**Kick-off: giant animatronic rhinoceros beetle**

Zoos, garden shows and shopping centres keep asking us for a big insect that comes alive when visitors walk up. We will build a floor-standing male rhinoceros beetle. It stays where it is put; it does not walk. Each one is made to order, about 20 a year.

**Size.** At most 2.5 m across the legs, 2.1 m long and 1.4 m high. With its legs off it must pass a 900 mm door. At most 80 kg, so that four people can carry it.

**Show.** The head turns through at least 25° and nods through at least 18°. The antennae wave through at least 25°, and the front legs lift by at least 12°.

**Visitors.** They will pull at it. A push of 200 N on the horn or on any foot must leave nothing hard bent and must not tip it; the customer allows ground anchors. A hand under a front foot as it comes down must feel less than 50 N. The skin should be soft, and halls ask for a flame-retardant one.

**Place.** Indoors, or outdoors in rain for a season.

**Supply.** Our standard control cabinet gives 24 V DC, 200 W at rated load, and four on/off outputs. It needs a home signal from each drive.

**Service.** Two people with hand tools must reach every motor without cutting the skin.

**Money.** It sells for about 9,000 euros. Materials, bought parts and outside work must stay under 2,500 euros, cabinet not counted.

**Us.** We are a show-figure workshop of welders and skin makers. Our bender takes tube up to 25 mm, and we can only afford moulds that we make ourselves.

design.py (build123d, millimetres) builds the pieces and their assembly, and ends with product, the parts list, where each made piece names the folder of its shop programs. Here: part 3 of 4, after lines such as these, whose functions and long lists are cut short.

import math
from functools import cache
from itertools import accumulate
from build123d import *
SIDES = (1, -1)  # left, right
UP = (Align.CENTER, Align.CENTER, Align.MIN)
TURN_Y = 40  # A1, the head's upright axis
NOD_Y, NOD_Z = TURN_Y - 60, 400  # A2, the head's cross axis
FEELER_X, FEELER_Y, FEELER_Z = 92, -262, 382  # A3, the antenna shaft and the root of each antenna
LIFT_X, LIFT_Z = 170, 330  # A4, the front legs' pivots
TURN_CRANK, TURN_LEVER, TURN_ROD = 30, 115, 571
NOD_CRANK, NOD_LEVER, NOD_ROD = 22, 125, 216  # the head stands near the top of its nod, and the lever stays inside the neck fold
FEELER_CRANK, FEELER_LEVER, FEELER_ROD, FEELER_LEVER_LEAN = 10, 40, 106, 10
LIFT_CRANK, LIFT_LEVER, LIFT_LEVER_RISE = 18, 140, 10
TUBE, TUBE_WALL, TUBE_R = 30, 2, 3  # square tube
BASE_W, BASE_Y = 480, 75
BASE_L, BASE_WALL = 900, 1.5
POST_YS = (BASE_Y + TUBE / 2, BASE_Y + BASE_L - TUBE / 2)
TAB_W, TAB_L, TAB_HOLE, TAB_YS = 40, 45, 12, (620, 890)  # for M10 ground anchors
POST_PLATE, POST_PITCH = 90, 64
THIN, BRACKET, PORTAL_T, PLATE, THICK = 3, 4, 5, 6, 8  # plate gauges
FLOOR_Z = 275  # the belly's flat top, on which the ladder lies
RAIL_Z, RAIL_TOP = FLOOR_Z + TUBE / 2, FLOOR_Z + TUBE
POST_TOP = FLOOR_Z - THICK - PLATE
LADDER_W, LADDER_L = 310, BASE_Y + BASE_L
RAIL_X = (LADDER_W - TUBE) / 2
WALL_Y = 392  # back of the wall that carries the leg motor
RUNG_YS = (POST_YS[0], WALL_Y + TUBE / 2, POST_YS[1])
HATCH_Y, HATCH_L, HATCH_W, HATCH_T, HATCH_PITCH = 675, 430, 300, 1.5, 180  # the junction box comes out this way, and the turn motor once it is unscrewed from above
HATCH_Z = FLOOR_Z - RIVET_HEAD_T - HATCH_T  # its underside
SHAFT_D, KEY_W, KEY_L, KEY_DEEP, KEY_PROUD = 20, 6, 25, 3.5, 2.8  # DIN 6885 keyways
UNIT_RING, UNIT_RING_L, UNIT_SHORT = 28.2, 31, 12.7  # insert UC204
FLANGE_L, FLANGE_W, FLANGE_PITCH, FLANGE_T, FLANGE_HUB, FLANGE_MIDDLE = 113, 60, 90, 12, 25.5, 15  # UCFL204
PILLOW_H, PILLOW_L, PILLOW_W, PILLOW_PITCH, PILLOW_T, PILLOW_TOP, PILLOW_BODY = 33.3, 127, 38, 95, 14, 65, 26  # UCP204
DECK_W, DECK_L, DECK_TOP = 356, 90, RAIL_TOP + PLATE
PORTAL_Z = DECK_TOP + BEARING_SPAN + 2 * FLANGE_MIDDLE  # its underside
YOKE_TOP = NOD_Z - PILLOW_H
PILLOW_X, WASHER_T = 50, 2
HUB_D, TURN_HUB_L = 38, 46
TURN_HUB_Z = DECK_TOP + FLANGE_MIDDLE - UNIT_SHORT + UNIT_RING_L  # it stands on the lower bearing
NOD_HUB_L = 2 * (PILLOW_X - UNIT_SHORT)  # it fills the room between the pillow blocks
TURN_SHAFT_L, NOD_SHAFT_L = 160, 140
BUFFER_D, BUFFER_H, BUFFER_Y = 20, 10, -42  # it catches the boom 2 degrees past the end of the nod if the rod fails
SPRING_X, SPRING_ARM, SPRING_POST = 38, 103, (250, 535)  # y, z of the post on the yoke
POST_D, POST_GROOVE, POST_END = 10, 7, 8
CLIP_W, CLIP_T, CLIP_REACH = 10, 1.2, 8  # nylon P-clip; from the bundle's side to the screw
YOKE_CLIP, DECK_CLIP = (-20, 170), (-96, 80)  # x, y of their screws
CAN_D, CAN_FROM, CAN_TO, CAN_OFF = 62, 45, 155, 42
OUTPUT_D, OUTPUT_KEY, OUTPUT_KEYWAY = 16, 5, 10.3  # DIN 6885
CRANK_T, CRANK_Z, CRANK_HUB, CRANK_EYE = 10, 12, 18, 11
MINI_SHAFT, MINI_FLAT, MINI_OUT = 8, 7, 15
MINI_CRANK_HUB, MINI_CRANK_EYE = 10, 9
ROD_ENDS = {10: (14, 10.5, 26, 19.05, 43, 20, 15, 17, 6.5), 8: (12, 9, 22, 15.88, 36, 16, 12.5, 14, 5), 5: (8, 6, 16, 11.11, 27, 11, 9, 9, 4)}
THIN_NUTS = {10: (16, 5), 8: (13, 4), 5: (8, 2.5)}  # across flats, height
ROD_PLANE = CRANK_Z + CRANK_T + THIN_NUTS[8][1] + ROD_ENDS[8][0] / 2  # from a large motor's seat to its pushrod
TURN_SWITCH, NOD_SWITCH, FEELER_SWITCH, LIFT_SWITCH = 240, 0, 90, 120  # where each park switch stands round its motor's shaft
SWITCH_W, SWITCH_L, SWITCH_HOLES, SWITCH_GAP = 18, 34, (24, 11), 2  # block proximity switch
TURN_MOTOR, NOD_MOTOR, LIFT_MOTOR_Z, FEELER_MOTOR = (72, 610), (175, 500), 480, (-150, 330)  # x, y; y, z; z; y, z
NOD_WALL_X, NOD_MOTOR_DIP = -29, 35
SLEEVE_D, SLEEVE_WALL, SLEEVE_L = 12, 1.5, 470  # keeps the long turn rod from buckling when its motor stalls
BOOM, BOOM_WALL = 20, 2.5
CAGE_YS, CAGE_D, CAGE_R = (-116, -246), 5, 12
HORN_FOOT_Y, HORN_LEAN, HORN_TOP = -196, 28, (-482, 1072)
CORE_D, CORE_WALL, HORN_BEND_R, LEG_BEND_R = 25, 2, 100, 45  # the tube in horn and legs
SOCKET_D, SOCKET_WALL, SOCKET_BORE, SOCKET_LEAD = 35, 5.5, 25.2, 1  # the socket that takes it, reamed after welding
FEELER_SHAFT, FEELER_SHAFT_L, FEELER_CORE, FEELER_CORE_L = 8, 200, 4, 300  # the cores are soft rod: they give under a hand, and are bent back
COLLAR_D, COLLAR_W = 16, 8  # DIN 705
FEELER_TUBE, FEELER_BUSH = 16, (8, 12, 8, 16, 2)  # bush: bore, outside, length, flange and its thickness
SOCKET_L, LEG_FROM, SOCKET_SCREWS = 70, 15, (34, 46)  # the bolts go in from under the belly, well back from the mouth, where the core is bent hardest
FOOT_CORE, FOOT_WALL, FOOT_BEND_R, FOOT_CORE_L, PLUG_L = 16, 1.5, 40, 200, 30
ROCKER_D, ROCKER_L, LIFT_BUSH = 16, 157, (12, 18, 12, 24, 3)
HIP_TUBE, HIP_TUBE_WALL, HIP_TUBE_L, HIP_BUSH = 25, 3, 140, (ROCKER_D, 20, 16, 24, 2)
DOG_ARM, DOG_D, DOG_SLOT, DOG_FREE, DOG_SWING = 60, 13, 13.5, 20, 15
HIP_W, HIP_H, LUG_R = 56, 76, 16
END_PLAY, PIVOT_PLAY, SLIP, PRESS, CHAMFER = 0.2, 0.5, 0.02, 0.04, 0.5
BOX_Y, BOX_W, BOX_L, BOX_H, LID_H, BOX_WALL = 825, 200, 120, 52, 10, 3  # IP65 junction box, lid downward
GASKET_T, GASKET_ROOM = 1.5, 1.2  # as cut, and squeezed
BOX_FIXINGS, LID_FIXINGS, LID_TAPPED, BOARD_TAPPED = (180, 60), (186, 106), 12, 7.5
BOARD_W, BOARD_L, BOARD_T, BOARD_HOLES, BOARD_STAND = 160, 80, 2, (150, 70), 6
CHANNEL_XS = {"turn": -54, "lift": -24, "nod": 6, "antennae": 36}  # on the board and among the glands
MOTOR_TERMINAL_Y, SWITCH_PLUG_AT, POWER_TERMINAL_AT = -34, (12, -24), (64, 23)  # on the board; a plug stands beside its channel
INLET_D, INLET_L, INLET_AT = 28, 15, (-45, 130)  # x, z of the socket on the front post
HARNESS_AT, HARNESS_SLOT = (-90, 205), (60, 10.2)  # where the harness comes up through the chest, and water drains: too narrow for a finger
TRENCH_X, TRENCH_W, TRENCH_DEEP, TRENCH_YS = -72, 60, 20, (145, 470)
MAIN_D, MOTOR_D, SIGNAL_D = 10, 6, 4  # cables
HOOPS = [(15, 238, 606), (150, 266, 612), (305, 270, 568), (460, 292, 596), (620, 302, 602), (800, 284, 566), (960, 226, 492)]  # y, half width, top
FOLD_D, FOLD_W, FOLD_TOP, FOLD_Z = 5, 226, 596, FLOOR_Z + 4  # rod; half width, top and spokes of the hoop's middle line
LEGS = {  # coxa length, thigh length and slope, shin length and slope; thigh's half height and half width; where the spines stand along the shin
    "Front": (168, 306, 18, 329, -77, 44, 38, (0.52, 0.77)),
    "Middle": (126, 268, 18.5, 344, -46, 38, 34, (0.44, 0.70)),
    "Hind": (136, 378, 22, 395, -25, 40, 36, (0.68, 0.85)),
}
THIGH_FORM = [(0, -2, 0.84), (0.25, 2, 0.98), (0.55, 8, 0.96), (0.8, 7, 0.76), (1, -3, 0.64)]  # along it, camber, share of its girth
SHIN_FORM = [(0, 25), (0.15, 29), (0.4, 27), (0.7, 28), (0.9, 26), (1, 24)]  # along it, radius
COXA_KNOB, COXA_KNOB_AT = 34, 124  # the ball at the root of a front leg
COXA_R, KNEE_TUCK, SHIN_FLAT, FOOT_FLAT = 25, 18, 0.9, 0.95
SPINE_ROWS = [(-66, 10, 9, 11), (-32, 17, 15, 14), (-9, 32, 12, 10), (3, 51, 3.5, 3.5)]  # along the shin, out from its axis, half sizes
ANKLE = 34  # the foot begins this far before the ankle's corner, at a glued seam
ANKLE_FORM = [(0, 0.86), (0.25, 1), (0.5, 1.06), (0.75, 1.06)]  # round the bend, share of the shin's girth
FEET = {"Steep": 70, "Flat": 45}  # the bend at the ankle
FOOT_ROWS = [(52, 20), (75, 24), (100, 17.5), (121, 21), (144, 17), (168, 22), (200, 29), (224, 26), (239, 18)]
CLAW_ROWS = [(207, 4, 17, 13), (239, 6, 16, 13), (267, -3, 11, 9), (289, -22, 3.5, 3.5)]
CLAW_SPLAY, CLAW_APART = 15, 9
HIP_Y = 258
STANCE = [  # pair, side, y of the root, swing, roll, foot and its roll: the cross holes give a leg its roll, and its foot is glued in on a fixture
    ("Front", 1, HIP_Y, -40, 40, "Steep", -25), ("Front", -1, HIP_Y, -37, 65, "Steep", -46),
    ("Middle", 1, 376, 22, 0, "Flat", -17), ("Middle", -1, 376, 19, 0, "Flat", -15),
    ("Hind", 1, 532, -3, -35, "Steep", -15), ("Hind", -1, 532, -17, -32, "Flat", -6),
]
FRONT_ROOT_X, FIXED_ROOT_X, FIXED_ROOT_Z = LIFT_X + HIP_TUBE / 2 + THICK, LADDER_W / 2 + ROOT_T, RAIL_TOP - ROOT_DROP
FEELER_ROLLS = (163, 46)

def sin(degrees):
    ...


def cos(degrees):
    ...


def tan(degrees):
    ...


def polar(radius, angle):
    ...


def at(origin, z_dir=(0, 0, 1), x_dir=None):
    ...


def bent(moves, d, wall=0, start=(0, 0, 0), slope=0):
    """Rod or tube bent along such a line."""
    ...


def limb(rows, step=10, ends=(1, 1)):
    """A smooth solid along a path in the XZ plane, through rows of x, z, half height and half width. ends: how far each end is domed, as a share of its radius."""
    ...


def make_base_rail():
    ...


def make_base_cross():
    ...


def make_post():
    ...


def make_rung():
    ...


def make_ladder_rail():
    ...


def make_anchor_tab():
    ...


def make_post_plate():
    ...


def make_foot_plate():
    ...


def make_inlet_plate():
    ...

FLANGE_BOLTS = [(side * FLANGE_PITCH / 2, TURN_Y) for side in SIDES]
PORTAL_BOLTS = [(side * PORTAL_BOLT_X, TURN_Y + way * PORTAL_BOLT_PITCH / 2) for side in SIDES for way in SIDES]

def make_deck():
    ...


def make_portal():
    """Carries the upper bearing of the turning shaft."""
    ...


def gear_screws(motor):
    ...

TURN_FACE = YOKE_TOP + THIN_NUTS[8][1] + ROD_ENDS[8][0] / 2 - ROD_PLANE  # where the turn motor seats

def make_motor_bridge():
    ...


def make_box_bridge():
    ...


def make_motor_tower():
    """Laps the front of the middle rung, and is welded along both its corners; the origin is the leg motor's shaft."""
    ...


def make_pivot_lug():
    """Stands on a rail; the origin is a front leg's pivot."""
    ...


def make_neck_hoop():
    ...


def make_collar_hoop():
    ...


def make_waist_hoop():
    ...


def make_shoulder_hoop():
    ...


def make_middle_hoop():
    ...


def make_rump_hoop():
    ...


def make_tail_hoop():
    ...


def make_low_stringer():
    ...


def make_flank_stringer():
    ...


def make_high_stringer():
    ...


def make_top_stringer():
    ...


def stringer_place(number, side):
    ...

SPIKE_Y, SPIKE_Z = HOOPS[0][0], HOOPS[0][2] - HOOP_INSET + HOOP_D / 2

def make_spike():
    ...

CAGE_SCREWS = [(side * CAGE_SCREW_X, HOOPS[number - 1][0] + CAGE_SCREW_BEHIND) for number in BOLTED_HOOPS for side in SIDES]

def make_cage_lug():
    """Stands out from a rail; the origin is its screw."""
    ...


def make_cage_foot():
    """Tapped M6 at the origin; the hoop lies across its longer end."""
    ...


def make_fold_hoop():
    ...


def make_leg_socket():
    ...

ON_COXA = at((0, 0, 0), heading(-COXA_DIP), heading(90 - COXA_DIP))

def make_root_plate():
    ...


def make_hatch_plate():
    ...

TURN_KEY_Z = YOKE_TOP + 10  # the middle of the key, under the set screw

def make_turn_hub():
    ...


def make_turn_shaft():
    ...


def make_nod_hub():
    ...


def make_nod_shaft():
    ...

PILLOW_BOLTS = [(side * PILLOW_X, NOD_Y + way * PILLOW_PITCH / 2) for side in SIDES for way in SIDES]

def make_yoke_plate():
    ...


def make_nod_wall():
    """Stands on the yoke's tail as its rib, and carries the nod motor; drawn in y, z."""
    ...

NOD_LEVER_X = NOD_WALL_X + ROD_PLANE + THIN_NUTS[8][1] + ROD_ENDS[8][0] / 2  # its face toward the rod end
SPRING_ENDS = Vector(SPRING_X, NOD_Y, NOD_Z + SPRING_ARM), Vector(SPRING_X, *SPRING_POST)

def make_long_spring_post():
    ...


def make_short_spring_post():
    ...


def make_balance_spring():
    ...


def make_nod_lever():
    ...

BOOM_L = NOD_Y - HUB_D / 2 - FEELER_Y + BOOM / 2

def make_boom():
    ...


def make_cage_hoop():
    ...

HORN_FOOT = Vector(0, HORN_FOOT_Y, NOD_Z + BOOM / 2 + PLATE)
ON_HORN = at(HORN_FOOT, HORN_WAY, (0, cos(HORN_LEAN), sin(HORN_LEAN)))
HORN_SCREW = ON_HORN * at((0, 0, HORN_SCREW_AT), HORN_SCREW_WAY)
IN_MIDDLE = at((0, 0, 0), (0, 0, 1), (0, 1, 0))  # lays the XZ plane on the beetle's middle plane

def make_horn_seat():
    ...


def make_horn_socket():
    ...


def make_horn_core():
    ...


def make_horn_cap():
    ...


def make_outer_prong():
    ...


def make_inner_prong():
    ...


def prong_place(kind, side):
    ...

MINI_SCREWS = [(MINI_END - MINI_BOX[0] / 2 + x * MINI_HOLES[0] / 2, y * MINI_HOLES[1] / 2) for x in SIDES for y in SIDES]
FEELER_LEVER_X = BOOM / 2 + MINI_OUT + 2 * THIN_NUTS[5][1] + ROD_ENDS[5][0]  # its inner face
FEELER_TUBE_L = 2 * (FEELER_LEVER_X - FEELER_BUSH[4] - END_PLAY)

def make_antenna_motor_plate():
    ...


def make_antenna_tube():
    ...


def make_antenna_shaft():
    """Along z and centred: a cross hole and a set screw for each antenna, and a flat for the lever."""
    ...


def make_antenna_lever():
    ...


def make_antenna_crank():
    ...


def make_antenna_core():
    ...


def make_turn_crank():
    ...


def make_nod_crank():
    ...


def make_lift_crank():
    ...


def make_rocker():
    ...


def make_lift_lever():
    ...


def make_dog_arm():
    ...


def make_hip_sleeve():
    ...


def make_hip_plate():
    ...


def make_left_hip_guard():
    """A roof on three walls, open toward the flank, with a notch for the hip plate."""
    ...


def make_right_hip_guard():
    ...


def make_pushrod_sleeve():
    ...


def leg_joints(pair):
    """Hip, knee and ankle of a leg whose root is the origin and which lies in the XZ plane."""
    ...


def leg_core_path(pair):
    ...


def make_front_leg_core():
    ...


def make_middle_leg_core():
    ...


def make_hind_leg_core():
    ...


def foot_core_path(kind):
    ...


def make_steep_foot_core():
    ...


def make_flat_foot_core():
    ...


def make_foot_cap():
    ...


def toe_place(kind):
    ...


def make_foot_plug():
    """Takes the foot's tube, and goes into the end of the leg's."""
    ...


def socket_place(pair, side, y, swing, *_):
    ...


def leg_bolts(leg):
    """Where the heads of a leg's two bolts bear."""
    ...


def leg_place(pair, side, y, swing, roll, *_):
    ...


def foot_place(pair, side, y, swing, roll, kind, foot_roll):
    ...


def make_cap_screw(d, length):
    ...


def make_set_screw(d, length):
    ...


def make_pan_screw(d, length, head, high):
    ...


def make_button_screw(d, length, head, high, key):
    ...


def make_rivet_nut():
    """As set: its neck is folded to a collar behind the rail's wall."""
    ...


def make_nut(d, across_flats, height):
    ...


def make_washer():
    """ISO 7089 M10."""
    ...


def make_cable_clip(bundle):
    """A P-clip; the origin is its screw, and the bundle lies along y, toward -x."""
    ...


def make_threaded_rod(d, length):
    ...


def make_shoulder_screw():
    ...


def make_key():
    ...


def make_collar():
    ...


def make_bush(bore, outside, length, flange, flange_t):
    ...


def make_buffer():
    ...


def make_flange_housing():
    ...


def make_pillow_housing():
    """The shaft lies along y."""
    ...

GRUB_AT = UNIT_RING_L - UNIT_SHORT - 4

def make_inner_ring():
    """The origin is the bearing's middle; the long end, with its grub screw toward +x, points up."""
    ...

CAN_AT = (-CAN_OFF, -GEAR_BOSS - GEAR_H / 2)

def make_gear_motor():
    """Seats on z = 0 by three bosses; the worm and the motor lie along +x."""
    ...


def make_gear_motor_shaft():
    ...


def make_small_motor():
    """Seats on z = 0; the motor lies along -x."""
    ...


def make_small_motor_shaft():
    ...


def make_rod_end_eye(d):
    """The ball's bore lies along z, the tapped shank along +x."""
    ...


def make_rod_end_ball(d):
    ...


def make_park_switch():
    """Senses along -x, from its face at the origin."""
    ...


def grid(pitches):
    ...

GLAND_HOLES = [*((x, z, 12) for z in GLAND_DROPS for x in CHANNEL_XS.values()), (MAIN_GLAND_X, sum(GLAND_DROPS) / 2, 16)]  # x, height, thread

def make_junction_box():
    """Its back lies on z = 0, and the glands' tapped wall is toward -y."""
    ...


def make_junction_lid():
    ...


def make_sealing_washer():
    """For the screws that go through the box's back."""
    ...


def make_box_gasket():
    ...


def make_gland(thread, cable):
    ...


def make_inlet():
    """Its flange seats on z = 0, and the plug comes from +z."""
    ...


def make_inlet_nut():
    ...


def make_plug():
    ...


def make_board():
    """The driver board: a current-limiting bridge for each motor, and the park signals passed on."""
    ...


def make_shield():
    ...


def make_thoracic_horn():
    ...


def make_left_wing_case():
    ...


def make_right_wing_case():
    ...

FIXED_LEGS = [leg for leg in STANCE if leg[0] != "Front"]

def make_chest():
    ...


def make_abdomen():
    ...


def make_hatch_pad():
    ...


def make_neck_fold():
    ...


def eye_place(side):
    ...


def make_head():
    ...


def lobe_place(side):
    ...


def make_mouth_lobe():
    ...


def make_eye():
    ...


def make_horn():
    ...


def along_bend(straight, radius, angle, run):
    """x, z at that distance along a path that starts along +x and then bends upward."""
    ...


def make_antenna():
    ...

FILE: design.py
def feeler_place(side):
    roll = FEELER_ROLLS[side < 0]
    return at((side * FEELER_X, FEELER_Y, FEELER_Z), (cos(roll), 0, -sin(roll)), (0, -1, 0))


# ================================================================ leg skin
@cache
def leg_form(pair):
    coxa, thigh, thigh_slope, shin, shin_slope, high, wide, spines = LEGS[pair]
    hip, knee, _ = leg_joints(pair)
    on_shin = Pos(knee) * Rot(0, -shin_slope, 0)
    with BuildPart() as leg:
        with Locations(Pos(hip) * Rot(0, -thigh_slope, 0)):
            add(limb([(u * thigh, camber, k * high, k * wide) for u, camber, k in THIGH_FORM], step=18))
        with Locations(ON_COXA * Pos(0, 0, SOCKET_L)):
            Cylinder(COXA_R, coxa - SOCKET_L, align=UP)
        if pair == "Front":
            with Locations(ON_COXA * Pos(0, 0, COXA_KNOB_AT)):
                Sphere(COXA_KNOB)
        with Locations(on_shin):
            add(limb([(KNEE_TUCK + u * (shin - ANKLE - KNEE_TUCK), 0, r, r * SHIN_FLAT) for u, r in SHIN_FORM], step=18, ends=(1, 0)))
        with Locations(*(on_shin * Pos(u * shin, 0, 0) for u in spines)):
            add(limb(SPINE_ROWS, ends=(0, 0.8)))
    return leg.part


def leg_skin(pair):
    with BuildPart() as leg:
        add(leg_form(pair))
        add(bent(d=CORE_D, **leg_core_path(pair)), mode=Mode.SUBTRACT)
    return leg.part


def make_front_leg():
    return leg_skin("Front")


def make_middle_leg():
    return leg_skin("Middle")


def make_hind_leg():
    return leg_skin("Hind")


@cache
def foot_form(kind):
    """The origin is the ankle's corner; the shin comes down along +x, and the foot leaves it bent upward."""
    bend, girth = FEET[kind], SHIN_FORM[-1][1]
    radius = ANKLE / tan(bend / 2)
    ankle = [(*along_bend(0, radius, bend, radius * math.radians(bend) * u), girth * k) for u, k in ANKLE_FORM]
    rows = [(-ANKLE - 12, 0, girth * 0.8), *((x - ANKLE, z, r) for x, z, r in ankle), *((*polar(run, bend), r) for run, r in FOOT_ROWS)]
    root = CLAW_ROWS[0][0]
    with BuildPart() as foot:
        add(limb([(x, z, r, r * FOOT_FLAT) for x, z, r in rows], step=7, ends=(0, 0.7)))
        split(bisect_by=Plane.YZ.offset(-ANKLE))
        with Locations(*(Rot(0, -bend, 0) * Pos(root, side * CLAW_APART, 0) * Rot(0, 0, side * CLAW_SPLAY) * Pos(-root, 0, 0) for side in SIDES)):
            add(limb(CLAW_ROWS, ends=(0, 0.8)))
    return foot.part


def foot_armature(kind):
    """The room that core and cap take in a foot."""
    return bent(d=FOOT_CORE, **foot_core_path(kind)) + toe_place(kind) * make_foot_cap()


def foot_skin(kind):
    with BuildPart() as foot:
        add(foot_form(kind))
        add(foot_armature(kind), mode=Mode.SUBTRACT)
    return foot.part


def make_steep_foot():
    return foot_skin("Steep")


def make_flat_foot():
    return foot_skin("Flat")


# ================================================================ places
def across(x, y=0, z=0):
    """For a plate drawn in y, z."""
    return at((x, y, z), (1, 0, 0), (0, 1, 0))


def facing(x, y, z, side=1):
    """For a plate drawn in x, z; side -1 turns it about."""
    return at((x, y, z), (0, -side, 0), (side, 0, 0))


def on_radius(place, tip, length):
    """A set screw on the +x side of a place, with its tip at that radius."""
    return place * at((tip + length, 0, 0), (1, 0, 0))


FLIP, UPRIGHT, LENGTHWISE = Rot(180, 0, 0), Rot(0, 90, 0), Rot(0, 0, 90)


class Linkage:
    """A crank, its pushrod and the pins at both ends. tip: the rod's far end; hand: the side of the rod on which the crank stands."""

    def __init__(self, motor, throw, tip, length, hand=1, d=8, lever_outside=False):
        end = (motor.inverse() * Pos(tip)).position
        span, (wide, *_, reach, thread) = math.hypot(end.X, end.Y), ROD_ENDS[d][:6]
        angle = math.degrees(math.atan2(end.Y, end.X) + hand * math.acos((span ** 2 + throw ** 2 - length ** 2) / (2 * span * throw)))
        pin = Vector(*polar(throw, angle), end.Z)
        rod = motor * Pos(pin) * Rot(0, 0, math.degrees(math.atan2(end.Y - pin.Y, end.X - pin.X)))
        self.motor, self.axis, self.crank = motor, tuple(Plane(motor).z_dir), motor * Rot(0, 0, angle)
        self.eyes = [rod, rod * Pos(length, 0, 0) * Rot(180 * lever_outside, 0, 180)]
        self.spacers = [eye * Pos(0, 0, -wide / 2 - THIN_NUTS[d][1]) for eye in self.eyes]
        self.pins = [eye * Pos(0, 0, wide / 2) for eye in self.eyes]
        self.jam_nuts = [eye * Pos(reach, 0, 0) * UPRIGHT for eye in self.eyes]
        self.bar_length = 2 * round(length / 2 - reach + 0.75 * thread)
        self.bar = rod * Pos((length + self.bar_length) / 2, 0, 0) * UPRIGHT
        self.along, self.throw, self.length = tuple(Plane(rod).x_dir), throw, length

    def travel(self, pivot, axis):
        """How far one turn of the crank swings a lever about that axis, each way from where it stands, never past a dead centre."""
        axis = Vector(axis)
        arm, ground = (v - axis * v.dot(axis) for v in (self.eyes[1].position - Vector(pivot), self.motor.position - Vector(pivot)))
        now = math.degrees(math.atan2(ground.cross(arm).dot(axis), ground.dot(arm)))
        limits = [math.degrees(math.acos((arm.length ** 2 + ground.length ** 2 - (self.length + way * self.throw) ** 2) / (2 * arm.length * ground.length)))
                  for way in SIDES]
        return sorted(math.trunc(100 * (math.copysign(limit, now) - now)) / 100 for limit in limits)


LIFT_TIP = LIFT_X - LIFT_LEVER * cos(LIFT_LEVER_RISE), LIFT_Z + LIFT_LEVER * sin(LIFT_LEVER_RISE)
LIFT_BALL, LIFT_NUT = ROD_ENDS[10][0], THIN_NUTS[10][1]
LIFT_ROD_Y = WALL_Y - CRANK_Z - CRANK_T - LIFT_NUT - LIFT_BALL / 2
LIFT_ROD_YS = {1: LIFT_ROD_Y, -1: LIFT_ROD_Y - LIFT_BALL - WASHER_T}  # both rods hang on one pin, a washer apart
LIFT_LEVER_YS = {side: y + LIFT_BALL / 2 + LIFT_NUT for side, y in LIFT_ROD_YS.items()}  # their front faces
HIP_TUBE_YS = {side: y - END_PLAY - HIP_BUSH[4] for side, y in LIFT_LEVER_YS.items()}  # their rear ends
ROCKER_YS = {side: y - HIP_TUBE_L - HIP_BUSH[4] for side, y in HIP_TUBE_YS.items()}  # their front ends
FEELER_ROD_X = FEELER_LEVER_X - THIN_NUTS[5][1] - ROD_ENDS[5][0] / 2
TURN = Linkage(at((*TURN_MOTOR, TURN_FACE), (0, 0, 1), (0, -1, 0)), TURN_CRANK, (TURN_LEVER, TURN_Y, TURN_FACE + ROD_PLANE), TURN_ROD)
NOD = Linkage(across(NOD_WALL_X, *NOD_MOTOR) * Rot(0, 0, -NOD_MOTOR_DIP), NOD_CRANK, (NOD_WALL_X + ROD_PLANE, NOD_Y, NOD_Z + NOD_LEVER), NOD_ROD,
              lever_outside=True)
FEELER = Linkage(across(BOOM / 2, *FEELER_MOTOR), FEELER_CRANK,
                 (FEELER_ROD_X, FEELER_Y + FEELER_LEVER * sin(FEELER_LEVER_LEAN), FEELER_Z - FEELER_LEVER * cos(FEELER_LEVER_LEAN)),
                 FEELER_ROD, d=5, lever_outside=True)
LEFT, RIGHT = (Linkage(facing(0, WALL_Y, LIFT_MOTOR_Z) * Rot(0, 0, -90), LIFT_CRANK, (side * LIFT_TIP[0], LIFT_ROD_YS[side], LIFT_TIP[1]),
                       math.dist(LIFT_TIP, (0, LIFT_MOTOR_Z + LIFT_CRANK)), side, d=10) for side in SIDES)
LARGE_DRIVES, MOTOR_WALLS = (TURN, NOD, LEFT), (BRACKET, BRACKET, PLATE)
SWITCHES = [drive.motor * Rot(0, 0, angle) * Pos(reach + SWITCH_GAP, 0, plate) for drive, angle, reach, plate in (
    (TURN, TURN_SWITCH, TURN_CRANK + CRANK_EYE, BRACKET), (NOD, NOD_SWITCH, NOD_CRANK + CRANK_EYE, BRACKET),
    (LEFT, LIFT_SWITCH, LIFT_CRANK + CRANK_EYE, PLATE), (FEELER, FEELER_SWITCH, FEELER_CRANK + MINI_CRANK_EYE, THIN))]

ON_TURN_AXIS = Pos(0, TURN_Y) * LENGTHWISE  # keys and set screws lie toward the tail
ON_NOD_AXIS = at((0, NOD_Y, NOD_Z), (1, 0, 0), (0, 0, 1))  # and here upward
FLANGES = [Pos(0, TURN_Y, DECK_TOP), Pos(0, TURN_Y, PORTAL_Z) * FLIP]
FLANGE_RINGS = [flange * Pos(0, 0, FLANGE_MIDDLE) * Rot(0, 0, -90 * way) for flange, way in zip(FLANGES, SIDES)]
PILLOW_RINGS = [at((side * PILLOW_X, NOD_Y, NOD_Z), (side, 0, 0), (0, 0, 1)) for side in SIDES]
KEYS = [ON_TURN_AXIS * Pos(0, 0, TURN_KEY_Z), ON_NOD_AXIS]
PIVOTS = [(side, y, way) for side in SIDES for y, way in ((ROCKER_YS[side], -1), (ROCKER_YS[side] + ROCKER_L, 1))]
DOG_ARMS = [facing(side * LIFT_X, HIP_TUBE_YS[side] - THICK / 2, LIFT_Z, side) * Rot(0, 0, 180 - LIFT_LEVER_RISE - DOG_FREE / 2) for side in SIDES]
DOGS = [at((arm * Pos(DOG_ARM, 0)).position + Vector(0, THICK / 2, 0), (0, 1, 0)) for arm in DOG_ARMS]
CLIPS = [Pos(*YOKE_CLIP, YOKE_TOP - THICK) * FLIP, Pos(*DECK_CLIP, DECK_TOP) * Rot(0, 0, 180)]
BUNDLES = (MOTOR_D + SIGNAL_D, 2 * SIGNAL_D)  # in these clips
BUSH_SEAT = PIVOT_PLAY + LIFT_BUSH[4]  # from a rocker's end to its lug
SOCKETS = [socket_place(*leg) * ON_COXA for leg in STANCE]
FEELER_LEVER_PLACE = across(FEELER_LEVER_X, FEELER_Y, FEELER_Z) * Rot(0, 0, FEELER_LEVER_LEAN - 90)
COLLAR = across(-FEELER_LEVER_X - COLLAR_W / 2, FEELER_Y, FEELER_Z) * Rot(0, 0, -90)
BOX = at((0, BOX_Y, TURN_FACE), (0, 0, -1), (-1, 0, 0))
GLAND_PLACES = [BOX * at((x, -BOX_L / 2, z), (0, -1, 0)) for x, z, _ in GLAND_HOLES]
INLET = facing(INLET_AT[0], POST_YS[0] - THIN / 2, INLET_AT[1])
RIVET_NUTS = [Pos(x * RAIL_X, HATCH_Y + y * HATCH_PITCH, FLOOR_Z) * FLIP for x in SIDES for y in (-1, 0, 1)]
SLEEVE = TURN.eyes[0] * Pos(TURN_ROD / 2, 0, 0) * UPRIGHT
SPRING_WAY = (SPRING_ENDS[1] - SPRING_ENDS[0]).normalized()


def legs(pair):
    return [leg_place(*leg) for leg in STANCE if leg[0] == pair]


def feet(kind):
    return [foot_place(*leg) for leg in STANCE if leg[5] == kind]


if __name__ == "__main__":
    base_rail, base_cross, anchor_tab, post, on_post, under_rung = make_base_rail(), make_base_cross(), make_anchor_tab(), make_post(), make_post_plate(), make_foot_plate()

    ladder_rail, rung, pivot_lug, leg_socket, rocker, lift_lever, hip_plate = make_ladder_rail(), make_rung(), make_pivot_lug(), make_leg_socket(), make_rocker(), make_lift_lever(), make_hip_plate()
    low_stringer, flank_stringer, high_stringer, top_stringer = make_low_stringer(), make_flank_stringer(), make_high_stringer(), make_top_stringer()
    cage_hoop, outer_prong, inner_prong, antenna_core, foot_plug = make_cage_hoop(), make_outer_prong(), make_inner_prong(), make_antenna_core(), make_foot_plug()
    front_core, middle_core, hind_core, steep_core, flat_core = make_front_leg_core(), make_middle_leg_core(), make_hind_leg_core(), make_steep_foot_core(), make_flat_foot_core()
    front_leg, middle_leg, hind_leg, steep_foot, flat_foot, antenna, eye_dome = make_front_leg(), make_middle_leg(), make_hind_leg(), make_steep_foot(), make_flat_foot(), make_antenna(), make_eye()
    flange_housing, pillow_housing, inner_ring, key, washer = make_flange_housing(), make_pillow_housing(), make_inner_ring(), make_key(), make_washer()
    gear_motor, gear_shaft, park_switch, shoulder_screw = make_gear_motor(), make_gear_motor_shaft(), make_park_switch(), make_shoulder_screw()
    rod_eye, rod_ball, small_eye, small_ball = make_rod_end_eye(8), make_rod_end_ball(8), make_rod_end_eye(5), make_rod_end_ball(5)
    thin_nut, small_nut, flange_nut = make_nut(8, *THIN_NUTS[8]), make_nut(5, *THIN_NUTS[5]), make_nut(10, 16, 8.4)
    pivot_bush, antenna_bush, motor_gland, switch_gland = make_bush(*LIFT_BUSH), make_bush(*FEELER_BUSH), make_gland(12, MOTOR_D), make_gland(12, SIGNAL_D)
    mouth_lobe, root_plate, foot_cap, rivet_nut, neck_rods, leg_rods = make_mouth_lobe(), make_root_plate(), make_foot_cap(), make_rivet_nut(), (TURN, NOD), (LEFT, RIGHT)
    large_eye, large_ball, large_nut, hip_bush = make_rod_end_eye(10), make_rod_end_ball(10), make_nut(10, *THIN_NUTS[10]), make_bush(*HIP_BUSH)
    hip_sleeve, dog_arm, cage_lug, cage_foot = make_hip_sleeve(), make_dog_arm(), make_cage_lug(), make_cage_foot()

    assembly = Compound(children=[
        *[Pos(side * (BASE_W - TUBE) / 2, BASE_Y + BASE_L / 2, TUBE / 2) * Rot(0, 0, side * 90) * base_rail for side in SIDES],  # Base rail
        *[Pos(0, y, TUBE / 2) * Rot(0, 0, turn) * base_cross for y, turn in zip(POST_YS, (0, 180))],  # Base cross tube
        *[Pos(side * (BASE_W / 2 - TUBE), y) * Rot(0, 0, 90 + side * 90) * anchor_tab for side in SIDES for y in TAB_YS],  # Anchor tab
        *[Pos(0, y, (TUBE + POST_TOP) / 2) * UPRIGHT * post for y in POST_YS],  # Post
        *[Pos(0, y, POST_TOP) * on_post for y in POST_YS],  # Post plate
        INLET * Pos(0, 0, -THIN) * make_inlet_plate(),  # Inlet plate-1
        *[Pos(x, y + dy, POST_TOP) * FLIP * make_cap_screw(8, 16) for y in POST_YS for x, dy in grid((POST_PITCH, POST_PITCH))],  # Post screw
        *[Pos(side * RAIL_X, LADDER_L / 2, RAIL_Z) * LENGTHWISE * ladder_rail for side in SIDES],  # Ladder rail
        *[Pos(0, y, RAIL_Z) * rung for y in RUNG_YS],  # Rung
        *[Pos(0, y, FLOOR_Z - THICK) * under_rung for y in POST_YS],  # Foot plate
        Pos(0, 0, RAIL_TOP) * make_deck(),  # Deck-1
        Pos(0, TURN_MOTOR[1], RAIL_TOP) * make_motor_bridge(),  # Motor bridge-1
        Pos(0, BOX_Y, RAIL_TOP) * make_box_bridge(),  # Box bridge-1
        facing(0, WALL_Y, LIFT_MOTOR_Z) * make_motor_tower(),  # Motor tower-1
        *[facing(side * LIFT_X, y + way * (BUSH_SEAT + THICK / 2) + side * THICK / 2, LIFT_Z, side) * pivot_lug for side, y, way in PIVOTS],  # Pivot lug
        *[at((side * LADDER_W / 2, y, FIXED_ROOT_Z), (side, 0, 0), (0, side, 0)) * root_plate for _, side, y, *_ in FIXED_LEGS],  # Root plate
        *[place * leg_socket for place in SOCKETS],  # Leg socket
        *[place * make_cap_screw(6, SOCKET_D) for leg in STANCE for place in leg_bolts(leg)],  # Leg bolt
        Pos(0, -FOLD_D / 2) * make_fold_hoop(),  # Fold hoop-1
        *[Pos(x, y, FLOOR_Z) * Rot(0, 0, 180 * (x < 0)) * cage_lug for x, y in CAGE_SCREWS],  # Cage lug
        *[Pos(*screw, FLOOR_Z + BRACKET) * cage_foot for screw in CAGE_SCREWS],  # Cage foot
        *[Pos(*screw, FLOOR_Z) * FLIP * make_cap_screw(6, 10) for screw in CAGE_SCREWS],  # Cage screw
        Pos(0, HOOPS[0][0]) * make_neck_hoop(),  # Neck hoop-1
        Pos(0, HOOPS[1][0]) * make_collar_hoop(),  # Collar hoop-1
        Pos(0, HOOPS[2][0]) * make_waist_hoop(),  # Waist hoop-1
        Pos(0, HOOPS[3][0]) * make_shoulder_hoop(),  # Shoulder hoop-1
        Pos(0, HOOPS[4][0]) * make_middle_hoop(),  # Middle hoop-1
        Pos(0, HOOPS[5][0]) * make_rump_hoop(),  # Rump hoop-1
        Pos(0, HOOPS[6][0]) * make_tail_hoop(),  # Tail hoop-1
        *[stringer_place(1, side) * low_stringer for side in SIDES],  # Low stringer
        *[stringer_place(2, side) * flank_stringer for side in SIDES],  # Flank stringer
        *[stringer_place(3, side) * high_stringer for side in SIDES],  # High stringer
        *[stringer_place(4, side) * top_stringer for side in SIDES],  # Top stringer
        Pos(0, SPIKE_Y, SPIKE_Z) * make_spike(),  # Spike-1

        Pos(0, TURN_Y, DECK_TOP) * make_portal(),  # Portal-1
        *[Pos(*bolt, DECK_TOP + PORTAL_T) * make_cap_screw(6, 12) for bolt in PORTAL_BOLTS],  # Portal screw
        *[place * flange_housing for place in FLANGES],  # Flange bearing
        *[place * inner_ring for place in FLANGE_RINGS],  # Flange bearing ring
        *[Pos(*bolt, z) * make_cap_screw(10, 30) for z in (DECK_TOP + FLANGE_T, PORTAL_Z + PORTAL_T) for bolt in FLANGE_BOLTS],  # Flange screw
        *[Pos(*bolt, z) * FLIP * flange_nut for z in (RAIL_TOP, PORTAL_Z - FLANGE_T) for bolt in FLANGE_BOLTS],  # Flange nut
        ON_TURN_AXIS * Pos(0, 0, RAIL_TOP) * make_turn_shaft(),  # Turn shaft-1
        ON_TURN_AXIS * Pos(0, 0, TURN_HUB_Z) * make_turn_hub(),  # Turn hub-1
        Pos(0, 0, YOKE_TOP - THICK) * make_yoke_plate(),  # Yoke plate-1
        across(NOD_WALL_X) * make_nod_wall(),  # Nod wall-1
        across(NOD_WALL_X, *SPRING_POST) * make_long_spring_post(),  # Long spring post-1
        Pos(0, BUFFER_Y, YOKE_TOP) * make_buffer(),  # Buffer-1
        CLIPS[0] * make_cable_clip(BUNDLES[0]),  # Yoke clip-1
        CLIPS[1] * make_cable_clip(BUNDLES[1]),  # Deck clip-1
        *[place * Pos(0, 0, 2 * CLIP_T) * make_pan_screw(4, 8, 8, 3.1) for place in CLIPS],  # Clip screw
        *[Pos(side * PILLOW_X, NOD_Y, YOKE_TOP) * LENGTHWISE * pillow_housing for side in SIDES],  # Pillow block
        *[place * inner_ring for place in PILLOW_RINGS],  # Pillow block ring
        *[Pos(*bolt, YOKE_TOP + PILLOW_T) * washer for bolt in PILLOW_BOLTS],  # Pillow washer
        *[Pos(*bolt, YOKE_TOP + PILLOW_T + WASHER_T) * make_cap_screw(10, 35) for bolt in PILLOW_BOLTS],  # Pillow screw
        *[Pos(*bolt, YOKE_TOP - THICK) * FLIP * flange_nut for bolt in PILLOW_BOLTS],  # Pillow nut
        *[on_radius(place * Pos(0, 0, GRUB_AT), (SHAFT_D - SLIP) / 2, 5) * make_set_screw(6, 5) for place in FLANGE_RINGS + PILLOW_RINGS],  # Bearing grub screw
        *[place * key for place in KEYS],  # Key
        *[on_radius(place, SHAFT_D / 2 - KEY_DEEP + KEY_W, 6) * make_set_screw(6, 6) for place in KEYS],  # Hub set screw

        ON_NOD_AXIS * Pos(0, 0, -NOD_SHAFT_L / 2) * make_nod_shaft(),  # Nod shaft-1
        ON_NOD_AXIS * Pos(0, 0, -NOD_HUB_L / 2) * make_nod_hub(),  # Nod hub-1
        ON_NOD_AXIS * Pos(0, 0, NOD_LEVER_X) * make_nod_lever(),  # Nod lever-1
        across(NOD_LEVER_X, NOD_Y, NOD_Z + SPRING_ARM) * make_short_spring_post(),  # Short spring post-1
        at(SPRING_ENDS[0] + SPRING_WAY * POST_D / 2, SPRING_WAY) * make_balance_spring(),  # Balance spring-1
        Pos(0, NOD_Y - HUB_D / 2 - BOOM_L / 2, NOD_Z) * LENGTHWISE * make_boom(),  # Boom-1
        *[Pos(0, y, NOD_Z) * cage_hoop for y in CAGE_YS],  # Cage hoop
        Pos(HORN_FOOT) * Pos(0, 0, -PLATE) * make_horn_seat(),  # Horn seat-1
        ON_HORN * make_horn_socket(),  # Horn socket-1
        HORN_SCREW * Pos(0, 0, SOCKET_D / 2) * make_cap_screw(6, SOCKET_D),  # Horn bolt-1
        IN_MIDDLE * make_horn_core(),  # Horn core-1
        Pos(0, *HORN_TOP) * make_horn_cap(),  # Horn cap-1
        *[prong_place("Outer", side) * outer_prong for side in SIDES],  # Outer prong
        *[prong_place("Inner", side) * inner_prong for side in SIDES],  # Inner prong

        FEELER.motor * make_antenna_motor_plate(),  # Antenna motor plate-1
        FEELER.motor * make_small_motor(),  # Antenna motor-1
        FEELER.crank * make_small_motor_shaft(),  # Antenna motor shaft-1
        *[FEELER.motor * Pos(*screw, THIN) * make_button_screw(4, 8, 7.6, 2.2, 2.5) for screw in MINI_SCREWS],  # Antenna motor screw
        FEELER.crank * Pos(0, 0, MINI_OUT - THICK) * make_antenna_crank(),  # Antenna crank-1
        across(-FEELER_TUBE_L / 2, FEELER_Y, FEELER_Z) * make_antenna_tube(),  # Antenna tube-1
        *[at((side * FEELER_TUBE_L / 2, FEELER_Y, FEELER_Z), (side, 0, 0)) * antenna_bush for side in SIDES],  # Antenna bush
        across(0, FEELER_Y, FEELER_Z) * Rot(0, 0, FEELER_LEVER_LEAN) * make_antenna_shaft(),  # Antenna shaft-1
        COLLAR * make_collar(),  # Collar-1
        on_radius(COLLAR, FEELER_SHAFT / 2 - SLIP, 5) * make_set_screw(4, 5),  # Collar set screw-1
        FEELER_LEVER_PLACE * make_antenna_lever(),  # Antenna lever-1
        *[on_radius(place * Rot(0, 0, 180), MINI_FLAT - MINI_SHAFT / 2, 6) * make_set_screw(4, 6) for place in (FEELER.crank * Pos(0, 0, MINI_OUT - THICK / 2), FEELER_LEVER_PLACE * Pos(0, 0, THICK / 2))],  # Lever set screw
        *[at((side * (FEELER_X + FEELER_CORE / 2 + 6), FEELER_Y, FEELER_Z), (side, 0, 0)) * make_set_screw(4, 6) for side in SIDES],  # Antenna set screw
        *[feeler_place(side) * antenna_core for side in SIDES],  # Antenna core
        FEELER.bar * make_threaded_rod(5, FEELER.bar_length),  # Antenna pushrod-1
        *[place * small_eye for place in FEELER.eyes],  # Small rod end
        *[place * small_ball for place in FEELER.eyes],  # Small rod end ball
        *[place * small_nut for place in FEELER.jam_nuts],  # Small jam nut
        *[place * small_nut for place in FEELER.spacers],  # Small pin nut
        *[place * make_cap_screw(5, 16) for place in FEELER.pins],  # Small pin

        *[at((side * LIFT_X, ROCKER_YS[side], LIFT_Z), (0, 1, 0)) * rocker for side in SIDES],  # Rocker
        *[facing(side * LIFT_X, LIFT_LEVER_YS[side] + (1 + side) * THICK / 2, LIFT_Z, side) * Rot(0, 0, 180 - LIFT_LEVER_RISE) * lift_lever for side in SIDES],  # Lift lever
        *[at((side * LIFT_X, HIP_TUBE_YS[side], LIFT_Z), (0, -1, 0)) * hip_sleeve for side in SIDES],  # Hip sleeve
        *[at((side * LIFT_X, HIP_TUBE_YS[side] - back, LIFT_Z), (0, way, 0)) * hip_bush for side in SIDES for back, way in ((HIP_TUBE_L, -1), (0, 1))],  # Hip bush
        *[place * Pos(0, 0, -THICK / 2) * dog_arm for place in DOG_ARMS],  # Dog arm
        *[place * make_cap_screw(8, 10) for place in DOGS],  # Dog
        *[at((side * (LIFT_X + HIP_TUBE / 2), HIP_Y, LIFT_Z + 8 - HIP_H / 2), (side, 0, 0), (0, side, 0)) * hip_plate for side in SIDES],  # Hip plate
        *[at((side * LIFT_X, y + way * BUSH_SEAT, LIFT_Z), (0, -way, 0)) * pivot_bush for side, y, way in PIVOTS],  # Pivot bush
        *[at((side * LIFT_X, y, LIFT_Z), (0, way, 0)) * shoulder_screw for side, y, way in PIVOTS],  # Pivot screw
        Location() * make_left_hip_guard(),  # Left hip guard-1
        Location() * make_right_hip_guard(),  # Right hip guard-1

        *[drive.motor * gear_motor for drive in LARGE_DRIVES],  # Gear motor
        *[drive.crank * gear_shaft for drive in LARGE_DRIVES],  # Gear motor shaft
        *[place * Pos(0, 0, wall) * make_cap_screw(6, 16) for drive, wall in zip(LARGE_DRIVES, MOTOR_WALLS) for place in gear_screws(drive.motor)],  # Motor screw
        TURN.crank * Pos(0, 0, CRANK_Z) * make_turn_crank(),  # Turn crank-1
        NOD.crank * Pos(0, 0, CRANK_Z) * make_nod_crank(),  # Nod crank-1
        LEFT.crank * Pos(0, 0, CRANK_Z) * make_lift_crank(),  # Lift crank-1
        *[on_radius(drive.crank * Pos(0, 0, CRANK_Z + CRANK_T / 2) * Rot(0, 0, 180), OUTPUT_KEYWAY - 0.3, 8) * make_set_screw(5, 8) for drive in LARGE_DRIVES],  # Crank set screw
        TURN.bar * make_threaded_rod(8, TURN.bar_length),  # Turn pushrod-1
        SLEEVE * make_pushrod_sleeve(),  # Pushrod sleeve-1
        *[SLEEVE * at((0, 0, way * SLEEVE_L / 2), (0, 0, way)) * thin_nut for way in (-1, 1)],  # Sleeve nut
        NOD.bar * make_threaded_rod(8, NOD.bar_length),  # Nod pushrod-1
        *[place * rod_eye for rod in neck_rods for place in rod.eyes],  # Rod end
        *[place * rod_ball for rod in neck_rods for place in rod.eyes],  # Rod end ball
        *[place * thin_nut for rod in neck_rods for place in rod.jam_nuts],  # Jam nut
        *[place * thin_nut for rod in neck_rods for place in rod.spacers],  # Pin nut
        *[place * make_cap_screw(8, 25) for rod in neck_rods for place in rod.pins],  # Pin
        *[rod.bar * make_threaded_rod(10, rod.bar_length) for rod in leg_rods],  # Leg pushrod
        *[place * large_eye for rod in leg_rods for place in rod.eyes],  # Large rod end
        *[place * large_ball for rod in leg_rods for place in rod.eyes],  # Large rod end ball
        *[place * large_nut for rod in leg_rods for place in rod.jam_nuts],  # Large jam nut
        *[place * large_nut for place in (LEFT.spacers[1], RIGHT.spacers[1], LEFT.spacers[0])],  # Large pin nut
        *[rod.pins[1] * make_cap_screw(10, 30) for rod in leg_rods],  # Large pin
        LEFT.pins[0] * washer,  # Pin washer-1
        RIGHT.pins[0] * make_cap_screw(10, 45),  # Long pin-1
        *[place * park_switch for place in SWITCHES],  # Park switch
        *[place * Pos(SWITCH_HOLES[0], side * SWITCH_HOLES[1] / 2, SWITCH_W) * make_cap_screw(3, 22) for place in SWITCHES for side in SIDES],  # Switch screw

        BOX * make_junction_box(),  # Junction box-1
        BOX * Pos(0, 0, BOX_H + GASKET_ROOM / 2) * make_box_gasket(),  # Box gasket-1
        BOX * Pos(0, 0, BOX_H) * make_junction_lid(),  # Junction box lid-1
        *[BOX * Pos(*screw, BOX_WALL + (GASKET_ROOM - GASKET_T) / 2) * make_sealing_washer() for screw in grid(BOX_FIXINGS)],  # Sealing washer
        *[BOX * Pos(*screw, BOX_WALL + GASKET_ROOM) * make_cap_screw(4, 10) for screw in grid(BOX_FIXINGS)],  # Box screw
        *[BOX * Pos(*screw, BOX_H + LID_H) * make_pan_screw(4, 20, 8, 3.1) for screw in grid(LID_FIXINGS)],  # Lid screw
        BOX * Pos(0, 0, BOX_WALL + BOARD_STAND) * make_board(),  # Board-1
        *[BOX * Pos(*screw, BOX_WALL + BOARD_STAND + BOARD_T) * make_pan_screw(3, 8, 5.6, 2.4) for screw in grid(BOARD_HOLES)],  # Board screw
        *[place * motor_gland for place in GLAND_PLACES[:4]],  # Motor gland
        *[place * switch_gland for place in GLAND_PLACES[4:8]],  # Switch gland
        GLAND_PLACES[-1] * make_gland(16, MAIN_D),  # Main gland-1
        INLET * make_inlet(),  # Inlet-1
        INLET * Pos(0, 0, -THIN) * FLIP * make_inlet_nut(),  # Inlet nut-1
        INLET * Pos(0, 0, 3) * make_plug(),  # Plug-1

        *[place * rivet_nut for place in RIVET_NUTS],  # Rivet nut
        Pos(0, HATCH_Y, HATCH_Z) * make_hatch_plate(),  # Hatch plate-1
        Location() * make_hatch_pad(),  # Hatch pad-1
        *[place * Pos(0, 0, FLOOR_Z - HATCH_Z) * make_pan_screw(5, 12, 9.5, 3.7) for place in RIVET_NUTS],  # Hatch screw
        Location() * make_chest(),  # Chest-1
        Location() * make_abdomen(),  # Abdomen-1
        Location() * make_left_wing_case(),  # Left wing case-1
        Location() * make_right_wing_case(),  # Right wing case-1
        Location() * make_shield(),  # Thorax shield-1
        Location() * make_thoracic_horn(),  # Thoracic horn-1
        Location() * make_neck_fold(),  # Neck fold-1
        Location() * make_head(),  # Head-1
        Location() * make_horn(),  # Horn-1
        *[lobe_place(side) * mouth_lobe for side in SIDES],  # Mouth lobe
        *[eye_place(side) * eye_dome for side in SIDES],  # Eye
        *[feeler_place(side) * antenna for side in SIDES],  # Antenna
        *[place * front_core for place in legs("Front")],  # Front leg core
        *[place * middle_core for place in legs("Middle")],  # Middle leg core
        *[place * hind_core for place in legs("Hind")],  # Hind leg core
        *[place * front_leg for place in legs("Front")],  # Front leg
        *[place * middle_leg for place in legs("Middle")],  # Middle leg
        *[place * hind_leg for place in legs("Hind")],  # Hind leg
        *[foot_place(*leg) * Pos(-ANKLE - PLUG_L, 0, 0) * UPRIGHT * foot_plug for leg in STANCE],  # Foot plug
        *[place * steep_core for place in feet("Steep")],  # Steep foot core
        *[place * flat_core for place in feet("Flat")],  # Flat foot core
        *[foot_place(*leg) * toe_place(leg[5]) * foot_cap for leg in STANCE],  # Foot cap
        *[place * steep_foot for place in feet("Steep")],  # Steep foot
        *[place * flat_foot for place in feet("Flat")],  # Flat foot
    ])

    # ================================================================ product
    def some(name, *numbers):
        return [f"{name}-{n}" for n in numbers]

    def every(name, count):
        return some(name, *range(1, count + 1))

    def one(*names):
        return [f"{name}-1" for name in names]

    def made(material, finish, *names):
        return {name: {"folder": name.lower().replace(" ", "_"), "material": material, "finish": finish} for name in names}

    def thread(d, pitch, start, end, male=False):
        return {"male": male, "d": d, "pitch": pitch, "from": list(start), "to": list(end)}

    def tapped(d, pitch, places, depth):
        return [thread(d, pitch, place.position, (place * Pos(0, 0, -depth)).position) for place in places]

    def unit(name, material, finish, grams, threads=()):
        return {"bought": name, "material": material, "finish": finish, "grams": grams, **({"threads": list(threads)} if threads else {})}

    def z_of(place, sign=1):
        return list(Plane(place).z_dir * sign)

    def put(copies, way=None, travel=None):
        return {"put": [copies] if isinstance(copies, str) else list(copies), **({"from": list(way), "travel": travel} if way else {})}

    def led(copies, *moves):
        return {"put": [copies] if isinstance(copies, str) else list(copies), "path": [list(move) for move in moves]}

    def each(copies, places, travel):
        """One step for each copy, along the z of its place."""
        return [put(copy, z_of(place), travel) for copy, place in zip(copies, places)]

    def group(name, *steps):
        return {"group": name, "steps": list(steps)}

    def joined(how, copy, *others):
        return [[copy, other, how] for other in others]

    def hinge(name, on, point, axis, span=None):
        return {"name": name, "type": "hinge", "on": on, "moves": MOVES.get(name, name), "at": list(point), "axis": list(axis),
                **({"range": list(span)} if span else {})}

    ABOVE, BELOW, FRONT, BACK, TO_LEFT, TO_RIGHT = (0, 0, 1), (0, 0, -1), (0, -1, 0), (0, 1, 0), (1, 0, 0), (-1, 0, 0)
    MOVES = {"turn": "yoke", "nod": "head", "left leg": "left rocker", "right leg": "right rocker", "left dog": "left leg", "right dog": "right leg"}
    HIPS = [(1, "left", 1, FRONT), (2, "right", -1, BACK)]  # number, name, side, and the axis about which the leg rises
    STEEL, STRONG, BLACK, SHELL, OCHRE = "mild steel S235", "structural steel S355", "black paint", "#171a26 paint", "#c8961e paint"
    HOOP_NAMES = [f"{name} hoop" for name in ("Neck", "Collar", "Waist", "Shoulder", "Middle", "Rump", "Tail")]
    STRINGER_NAMES = [f"{name} stringer" for name in ("Low", "Flank", "High", "Top")]
    STRINGERS = [copy for name in STRINGER_NAMES for copy in every(name, 2)]
    PRONG_COPIES = every("Outer prong", 2) + every("Inner prong", 2)
    RAILS, SLEEVED = every("Ladder rail", 2), ["Pushrod sleeve-1", *every("Sleeve nut", 2)]
    FLANGE_UNIT, PILLOW_UNIT = "sealed two-bolt flange bearing UCFL204 with set screw", "sealed pillow block bearing UCP204 with set screw"
    GEAR_UNIT, MINI_UNIT = "wiper-type worm gear motor 24 V 2.5 A, 52:1, 15 rpm, 10 N m, keyed shaft 16 mm, IP53", "small worm gear motor 5840, 24 V 0.6 A, 30 rpm, 1.8 N m, flatted shaft 8 mm"
    LARGE_ROD_UNIT, ROD_UNIT, SMALL_ROD_UNIT = (f"rod end SI{d}, female M{d}, ISO 12240-4 K" for d in ROD_ENDS)
    BOX_UNIT = "junction box 200 x 120 x 62, IP65"
    GRUB = tapped(6, 1, [at((UNIT_RING / 2, 0, GRUB_AT), (1, 0, 0))], (UNIT_RING - SHAFT_D) / 2)

    def leg_copies(n):
        """Core, skin, foot plug, foot core, foot cap and foot of the n-th leg."""
        pair, side, *_, kind, _ = STANCE[n - 1]
        which, foot = 1 + (side < 0), sum(leg[5] == kind for leg in STANCE[:n])
        return f"{pair} leg core-{which}", f"{pair} leg-{which}", f"Foot plug-{n}", f"{kind} foot core-{foot}", f"Foot cap-{n}", f"{kind} foot-{foot}"

    def leg_joins(n):
        core, skin, plug, tube, cap, foot = leg_copies(n)
        return [[skin, core, "overmould"], *joined("overmould", foot, tube, cap), *joined("weld", tube, plug, cap), [plug, core, "glue"], [foot, skin, "glue"]]

    def leg_steps(n):
        core, skin, plug, tube, cap, foot = leg_copies(n)
        ankle = foot_place(*STANCE[n - 1])
        down = Plane(ankle).x_dir
        return [group(f"foot {n}", put(tube), put(plug, -down, 2 * PLUG_L), put(cap, z_of(ankle * toe_place(STANCE[n - 1][5])), 10),
                      {"put": [foot], "in_place": "poured"}),
                group(f"leg {n}", put(core), {"put": [skin], "in_place": "poured"}, put(f"@foot {n}", down, 2 * PLUG_L)),
                put(f"@leg {n}", z_of(SOCKETS[n - 1]), 150), put(some("Leg bolt", 2 * n - 1, 2 * n), -Plane(SOCKETS[n - 1]).x_dir, 150)]

    RODS = {"turn rod": (TURN, "Turn pushrod-1", "", 1), "nod rod": (NOD, "Nod pushrod-1", "", 3), "left leg rod": (LEFT, "Leg pushrod-1", "large ", 1),
            "right leg rod": (RIGHT, "Leg pushrod-2", "large ", 3), "antenna rod": (FEELER, "Antenna pushrod-1", "small ", 1)}  # linkage, bar, size and number of its first end

    def at_ends(rod, *names):
        """The copies of those names at the crank's end and at the lever's."""
        _, _, size, first = RODS[rod]
        return [[f"{(size + name).capitalize()}-{n}" for name in names] for n in (first, first + 1)]

    def rod_group(rod):
        linkage, bar = RODS[rod][:2]
        steps = [put(bar)]
        if linkage is TURN:
            steps += [put("Pushrod sleeve-1", linkage.along, TURN_ROD), put("Sleeve nut-1", -Vector(linkage.along), 40), put("Sleeve nut-2", linkage.along, 40)]
        for sign, (nut, eye, ball) in zip((-1, 1), at_ends(rod, "jam nut", "rod end", "rod end ball")):
            steps += [put(nut, Vector(linkage.along) * sign, 30), put([eye, ball], Vector(linkage.along) * sign, 30)]
        return group(rod, *steps)

    def motor_steps(n, crank):
        axis, away = LARGE_DRIVES[n - 1].axis, -Plane(LARGE_DRIVES[n - 1].crank).x_dir
        return [put(some("Motor screw", 3 * n - 2, 3 * n - 1, 3 * n), axis, 30), put(crank, axis, 25), put(f"Crank set screw-{n}", away, 15),
                put(f"Park switch-{n}", axis, 25), put(some("Switch screw", 2 * n - 1, 2 * n), axis, 35)]

    def rocker_steps(n, side):
        return [group(f"hip {n}", put(f"Hip sleeve-{n}"), put(f"Dog arm-{n}", BACK, 20), put(f"Hip plate-{n}", (side, 0, 0), 20),
                      put(f"Leg socket-{n}", (side, 0, 0), 20), put(f"Hip bush-{2 * n - 1}", FRONT, 20), put(f"Hip bush-{2 * n}", BACK, 20),
                      put(f"Dog-{n}", BACK, 20)),
                group(f"rocker {n}", put(f"Rocker-{n}"), put(f"Lift lever-{n}", BACK, 30), put(f"@hip {n}", FRONT, ROCKER_L)),
                put(f"Pivot bush-{2 * n - 1}", BACK, 20), put(f"Pivot bush-{2 * n}", FRONT, 20), put(f"@rocker {n}", ABOVE, 120),
                put(f"Pivot screw-{2 * n - 1}", FRONT, 45), put(f"Pivot screw-{2 * n}", BACK, 45)]

    def drive(joint, motor, n, ratio, rated, rpm):
        """At mid-stroke, where the crank has its least leverage; the links pass on 85 %, and the driver holds the current to 1.2 times the rated."""
        return {"joint": joint, "by": [f"{motor}-{n}", f"{motor} shaft-{n}"], "rated": round(0.85 * ratio * rated, 1), "peak": round(0.85 * ratio * rated * 1.2, 1),
                "speed": round(6 * rpm / ratio)}

    def ends(rod):
        return at_ends(rod, "rod end ball", "pin nut")

    FLOOR_LEAD = [(-171, 37, (-1, 0.3, 0)), (-266, 50, (-1, 0.3, 0)), (-416, 143, (-1, 0.8, 0)), (-644, 354, (-1, 0.85, 0)), (-793, 450, (-1, 0.5, 0)),
                  (-1037, 509, (-1, 0, 0))]
    LANES, LANE_Z = (HARNESS_AT[0], -78, -70, -62, -53), FLOOR_Z - TRENCH_DEEP / 2

    def cable(d, *way):
        return {"d": d, "finish": "black rubber", "through": [[body, list(point), list(Vector(direction).normalized())] for body, point, direction in way]}

    def motor_lead(linkage):
        return (linkage.motor * Pos(CAN_TO, *CAN_AT)).position

    def switch_lead(n):
        return (SWITCHES[n] * Pos(SWITCH_L, 0, SWITCH_W / 2)).position, Plane(SWITCHES[n]).x_dir

    def under_rung(lane, start=200):
        return [("frame", (LANES[lane], y, LANE_Z), BACK) for y in (start, RUNG_YS[1] + 5)] + [("frame", (LANES[lane], TRENCH_YS[1] - 2, 286), (0, 1, 0.3)),
            ("frame", (LANES[lane], 530, 296), BACK)]

    def in_clip(n, body, d, side, way):
        """Through the n-th clip, on one side of its bundle."""
        middle = (CLIPS[n] * Pos(-BUNDLES[n] / 2 - CLIP_REACH, 0, BUNDLES[n] / 2 + CLIP_T)).position + Vector(side * (BUNDLES[n] - d) / 2, 0, 0)
        return [(body, middle + Vector(way) * run, way) for run in (-CLIP_W / 2, CLIP_W / 2)]

    def over_deck(side, lane):
        """Through the deck's clip, and down into the trench."""
        clip = in_clip(1, "frame", SIGNAL_D, side, BACK)
        return [*clip, ("frame", (clip[0][1].X, 152, 292), (0, 0.7, -1)), *under_rung(lane)]

    def into_box(n):
        """Through the n-th gland, to the board's terminal."""
        x, z, _ = GLAND_HOLES[n]
        way = [((x, -BOX_L / 2 - 28, z), (0, 1, 0)), ((x, -BOX_L / 2 + 9, z), (0, 1, 0))]
        return [("frame", (BOX * Pos(point)).position, Vector(0, 0, 0) + (BOX * Pos(to)).position - BOX.position) for point, to in way + TERMINALS[n]]

    BOARD_TOP = BOX_WALL + BOARD_STAND + BOARD_T
    TERMINALS = [*([((x, MOTOR_TERMINAL_Y - 2, BOARD_TOP + 6), (0, 1, 0))] for x in CHANNEL_XS.values()),
                 *([((x + SWITCH_PLUG_AT[0], SWITCH_PLUG_AT[1], BOARD_TOP + 14), (0, 0, -1))] for x in CHANNEL_XS.values()),
                 [((POWER_TERMINAL_AT[0], POWER_TERMINAL_AT[1] - 5, BOARD_TOP + 7), (0, 1, 0))]]

    product = {
        "name": "Animatronic rhinoceros beetle",
        "yearly": 20,
        "pieces": {
            **made(STEEL, BLACK, "Base rail", "Base cross tube", "Anchor tab", "Post", "Post plate", "Inlet plate", "Ladder rail", "Rung", "Foot plate", "Deck",
                   "Motor bridge", "Box bridge",
                   "Pivot lug", *STRINGER_NAMES, "Spike", "Turn hub", "Yoke plate", "Long spring post", "Nod hub", "Nod lever", "Short spring post",
                   "Cage hoop", "Horn cap",
                   "Antenna motor plate", "Antenna tube", "Foot plug", "Foot cap", "Fold hoop", "Cage lug", "Cage foot"),
            **made(STRONG, BLACK, "Motor tower", "Root plate", "Hip plate", "Leg socket", *HOOP_NAMES, "Portal", "Nod wall", "Boom", "Horn seat", "Horn socket",
                   "Horn core", "Outer prong", "Inner prong", "Hip sleeve", "Dog arm",
                   "Steep foot core", "Flat foot core"),
            **made(STEEL, "zinc steel", "Turn crank", "Nod crank", "Lift crank", "Antenna crank", "Antenna lever", "Antenna core", "Pushrod sleeve"),
            **made(STRONG, "zinc steel", "Front leg core", "Middle leg core", "Hind leg core", "Rocker", "Lift lever"),
            **made("aluminium 5052-H32", BLACK, "Hatch plate"),
            **made("ASA", "black plastic", "Left hip guard", "Right hip guard"),
            **made("steel C45", "blackened steel", "Turn shaft", "Nod shaft", "Antenna shaft"),
            **made("stainless steel 304", "stainless steel", "Balance spring"),
            **made("FR4", "green", "Board"),
            **made("foam", SHELL, "Thorax shield", "Thoracic horn", "Left wing case", "Right wing case", "Chest", "Abdomen", "Hatch pad", "Head", "Horn",
                   "Antenna",
                   "Front leg", "Middle leg", "Hind leg", "Steep foot", "Flat foot"),
            **made("foam", OCHRE, "Mouth lobe"),
            **made("fabric", "black fabric", "Neck fold"),
            **made("resin", "black plastic", "Eye"),
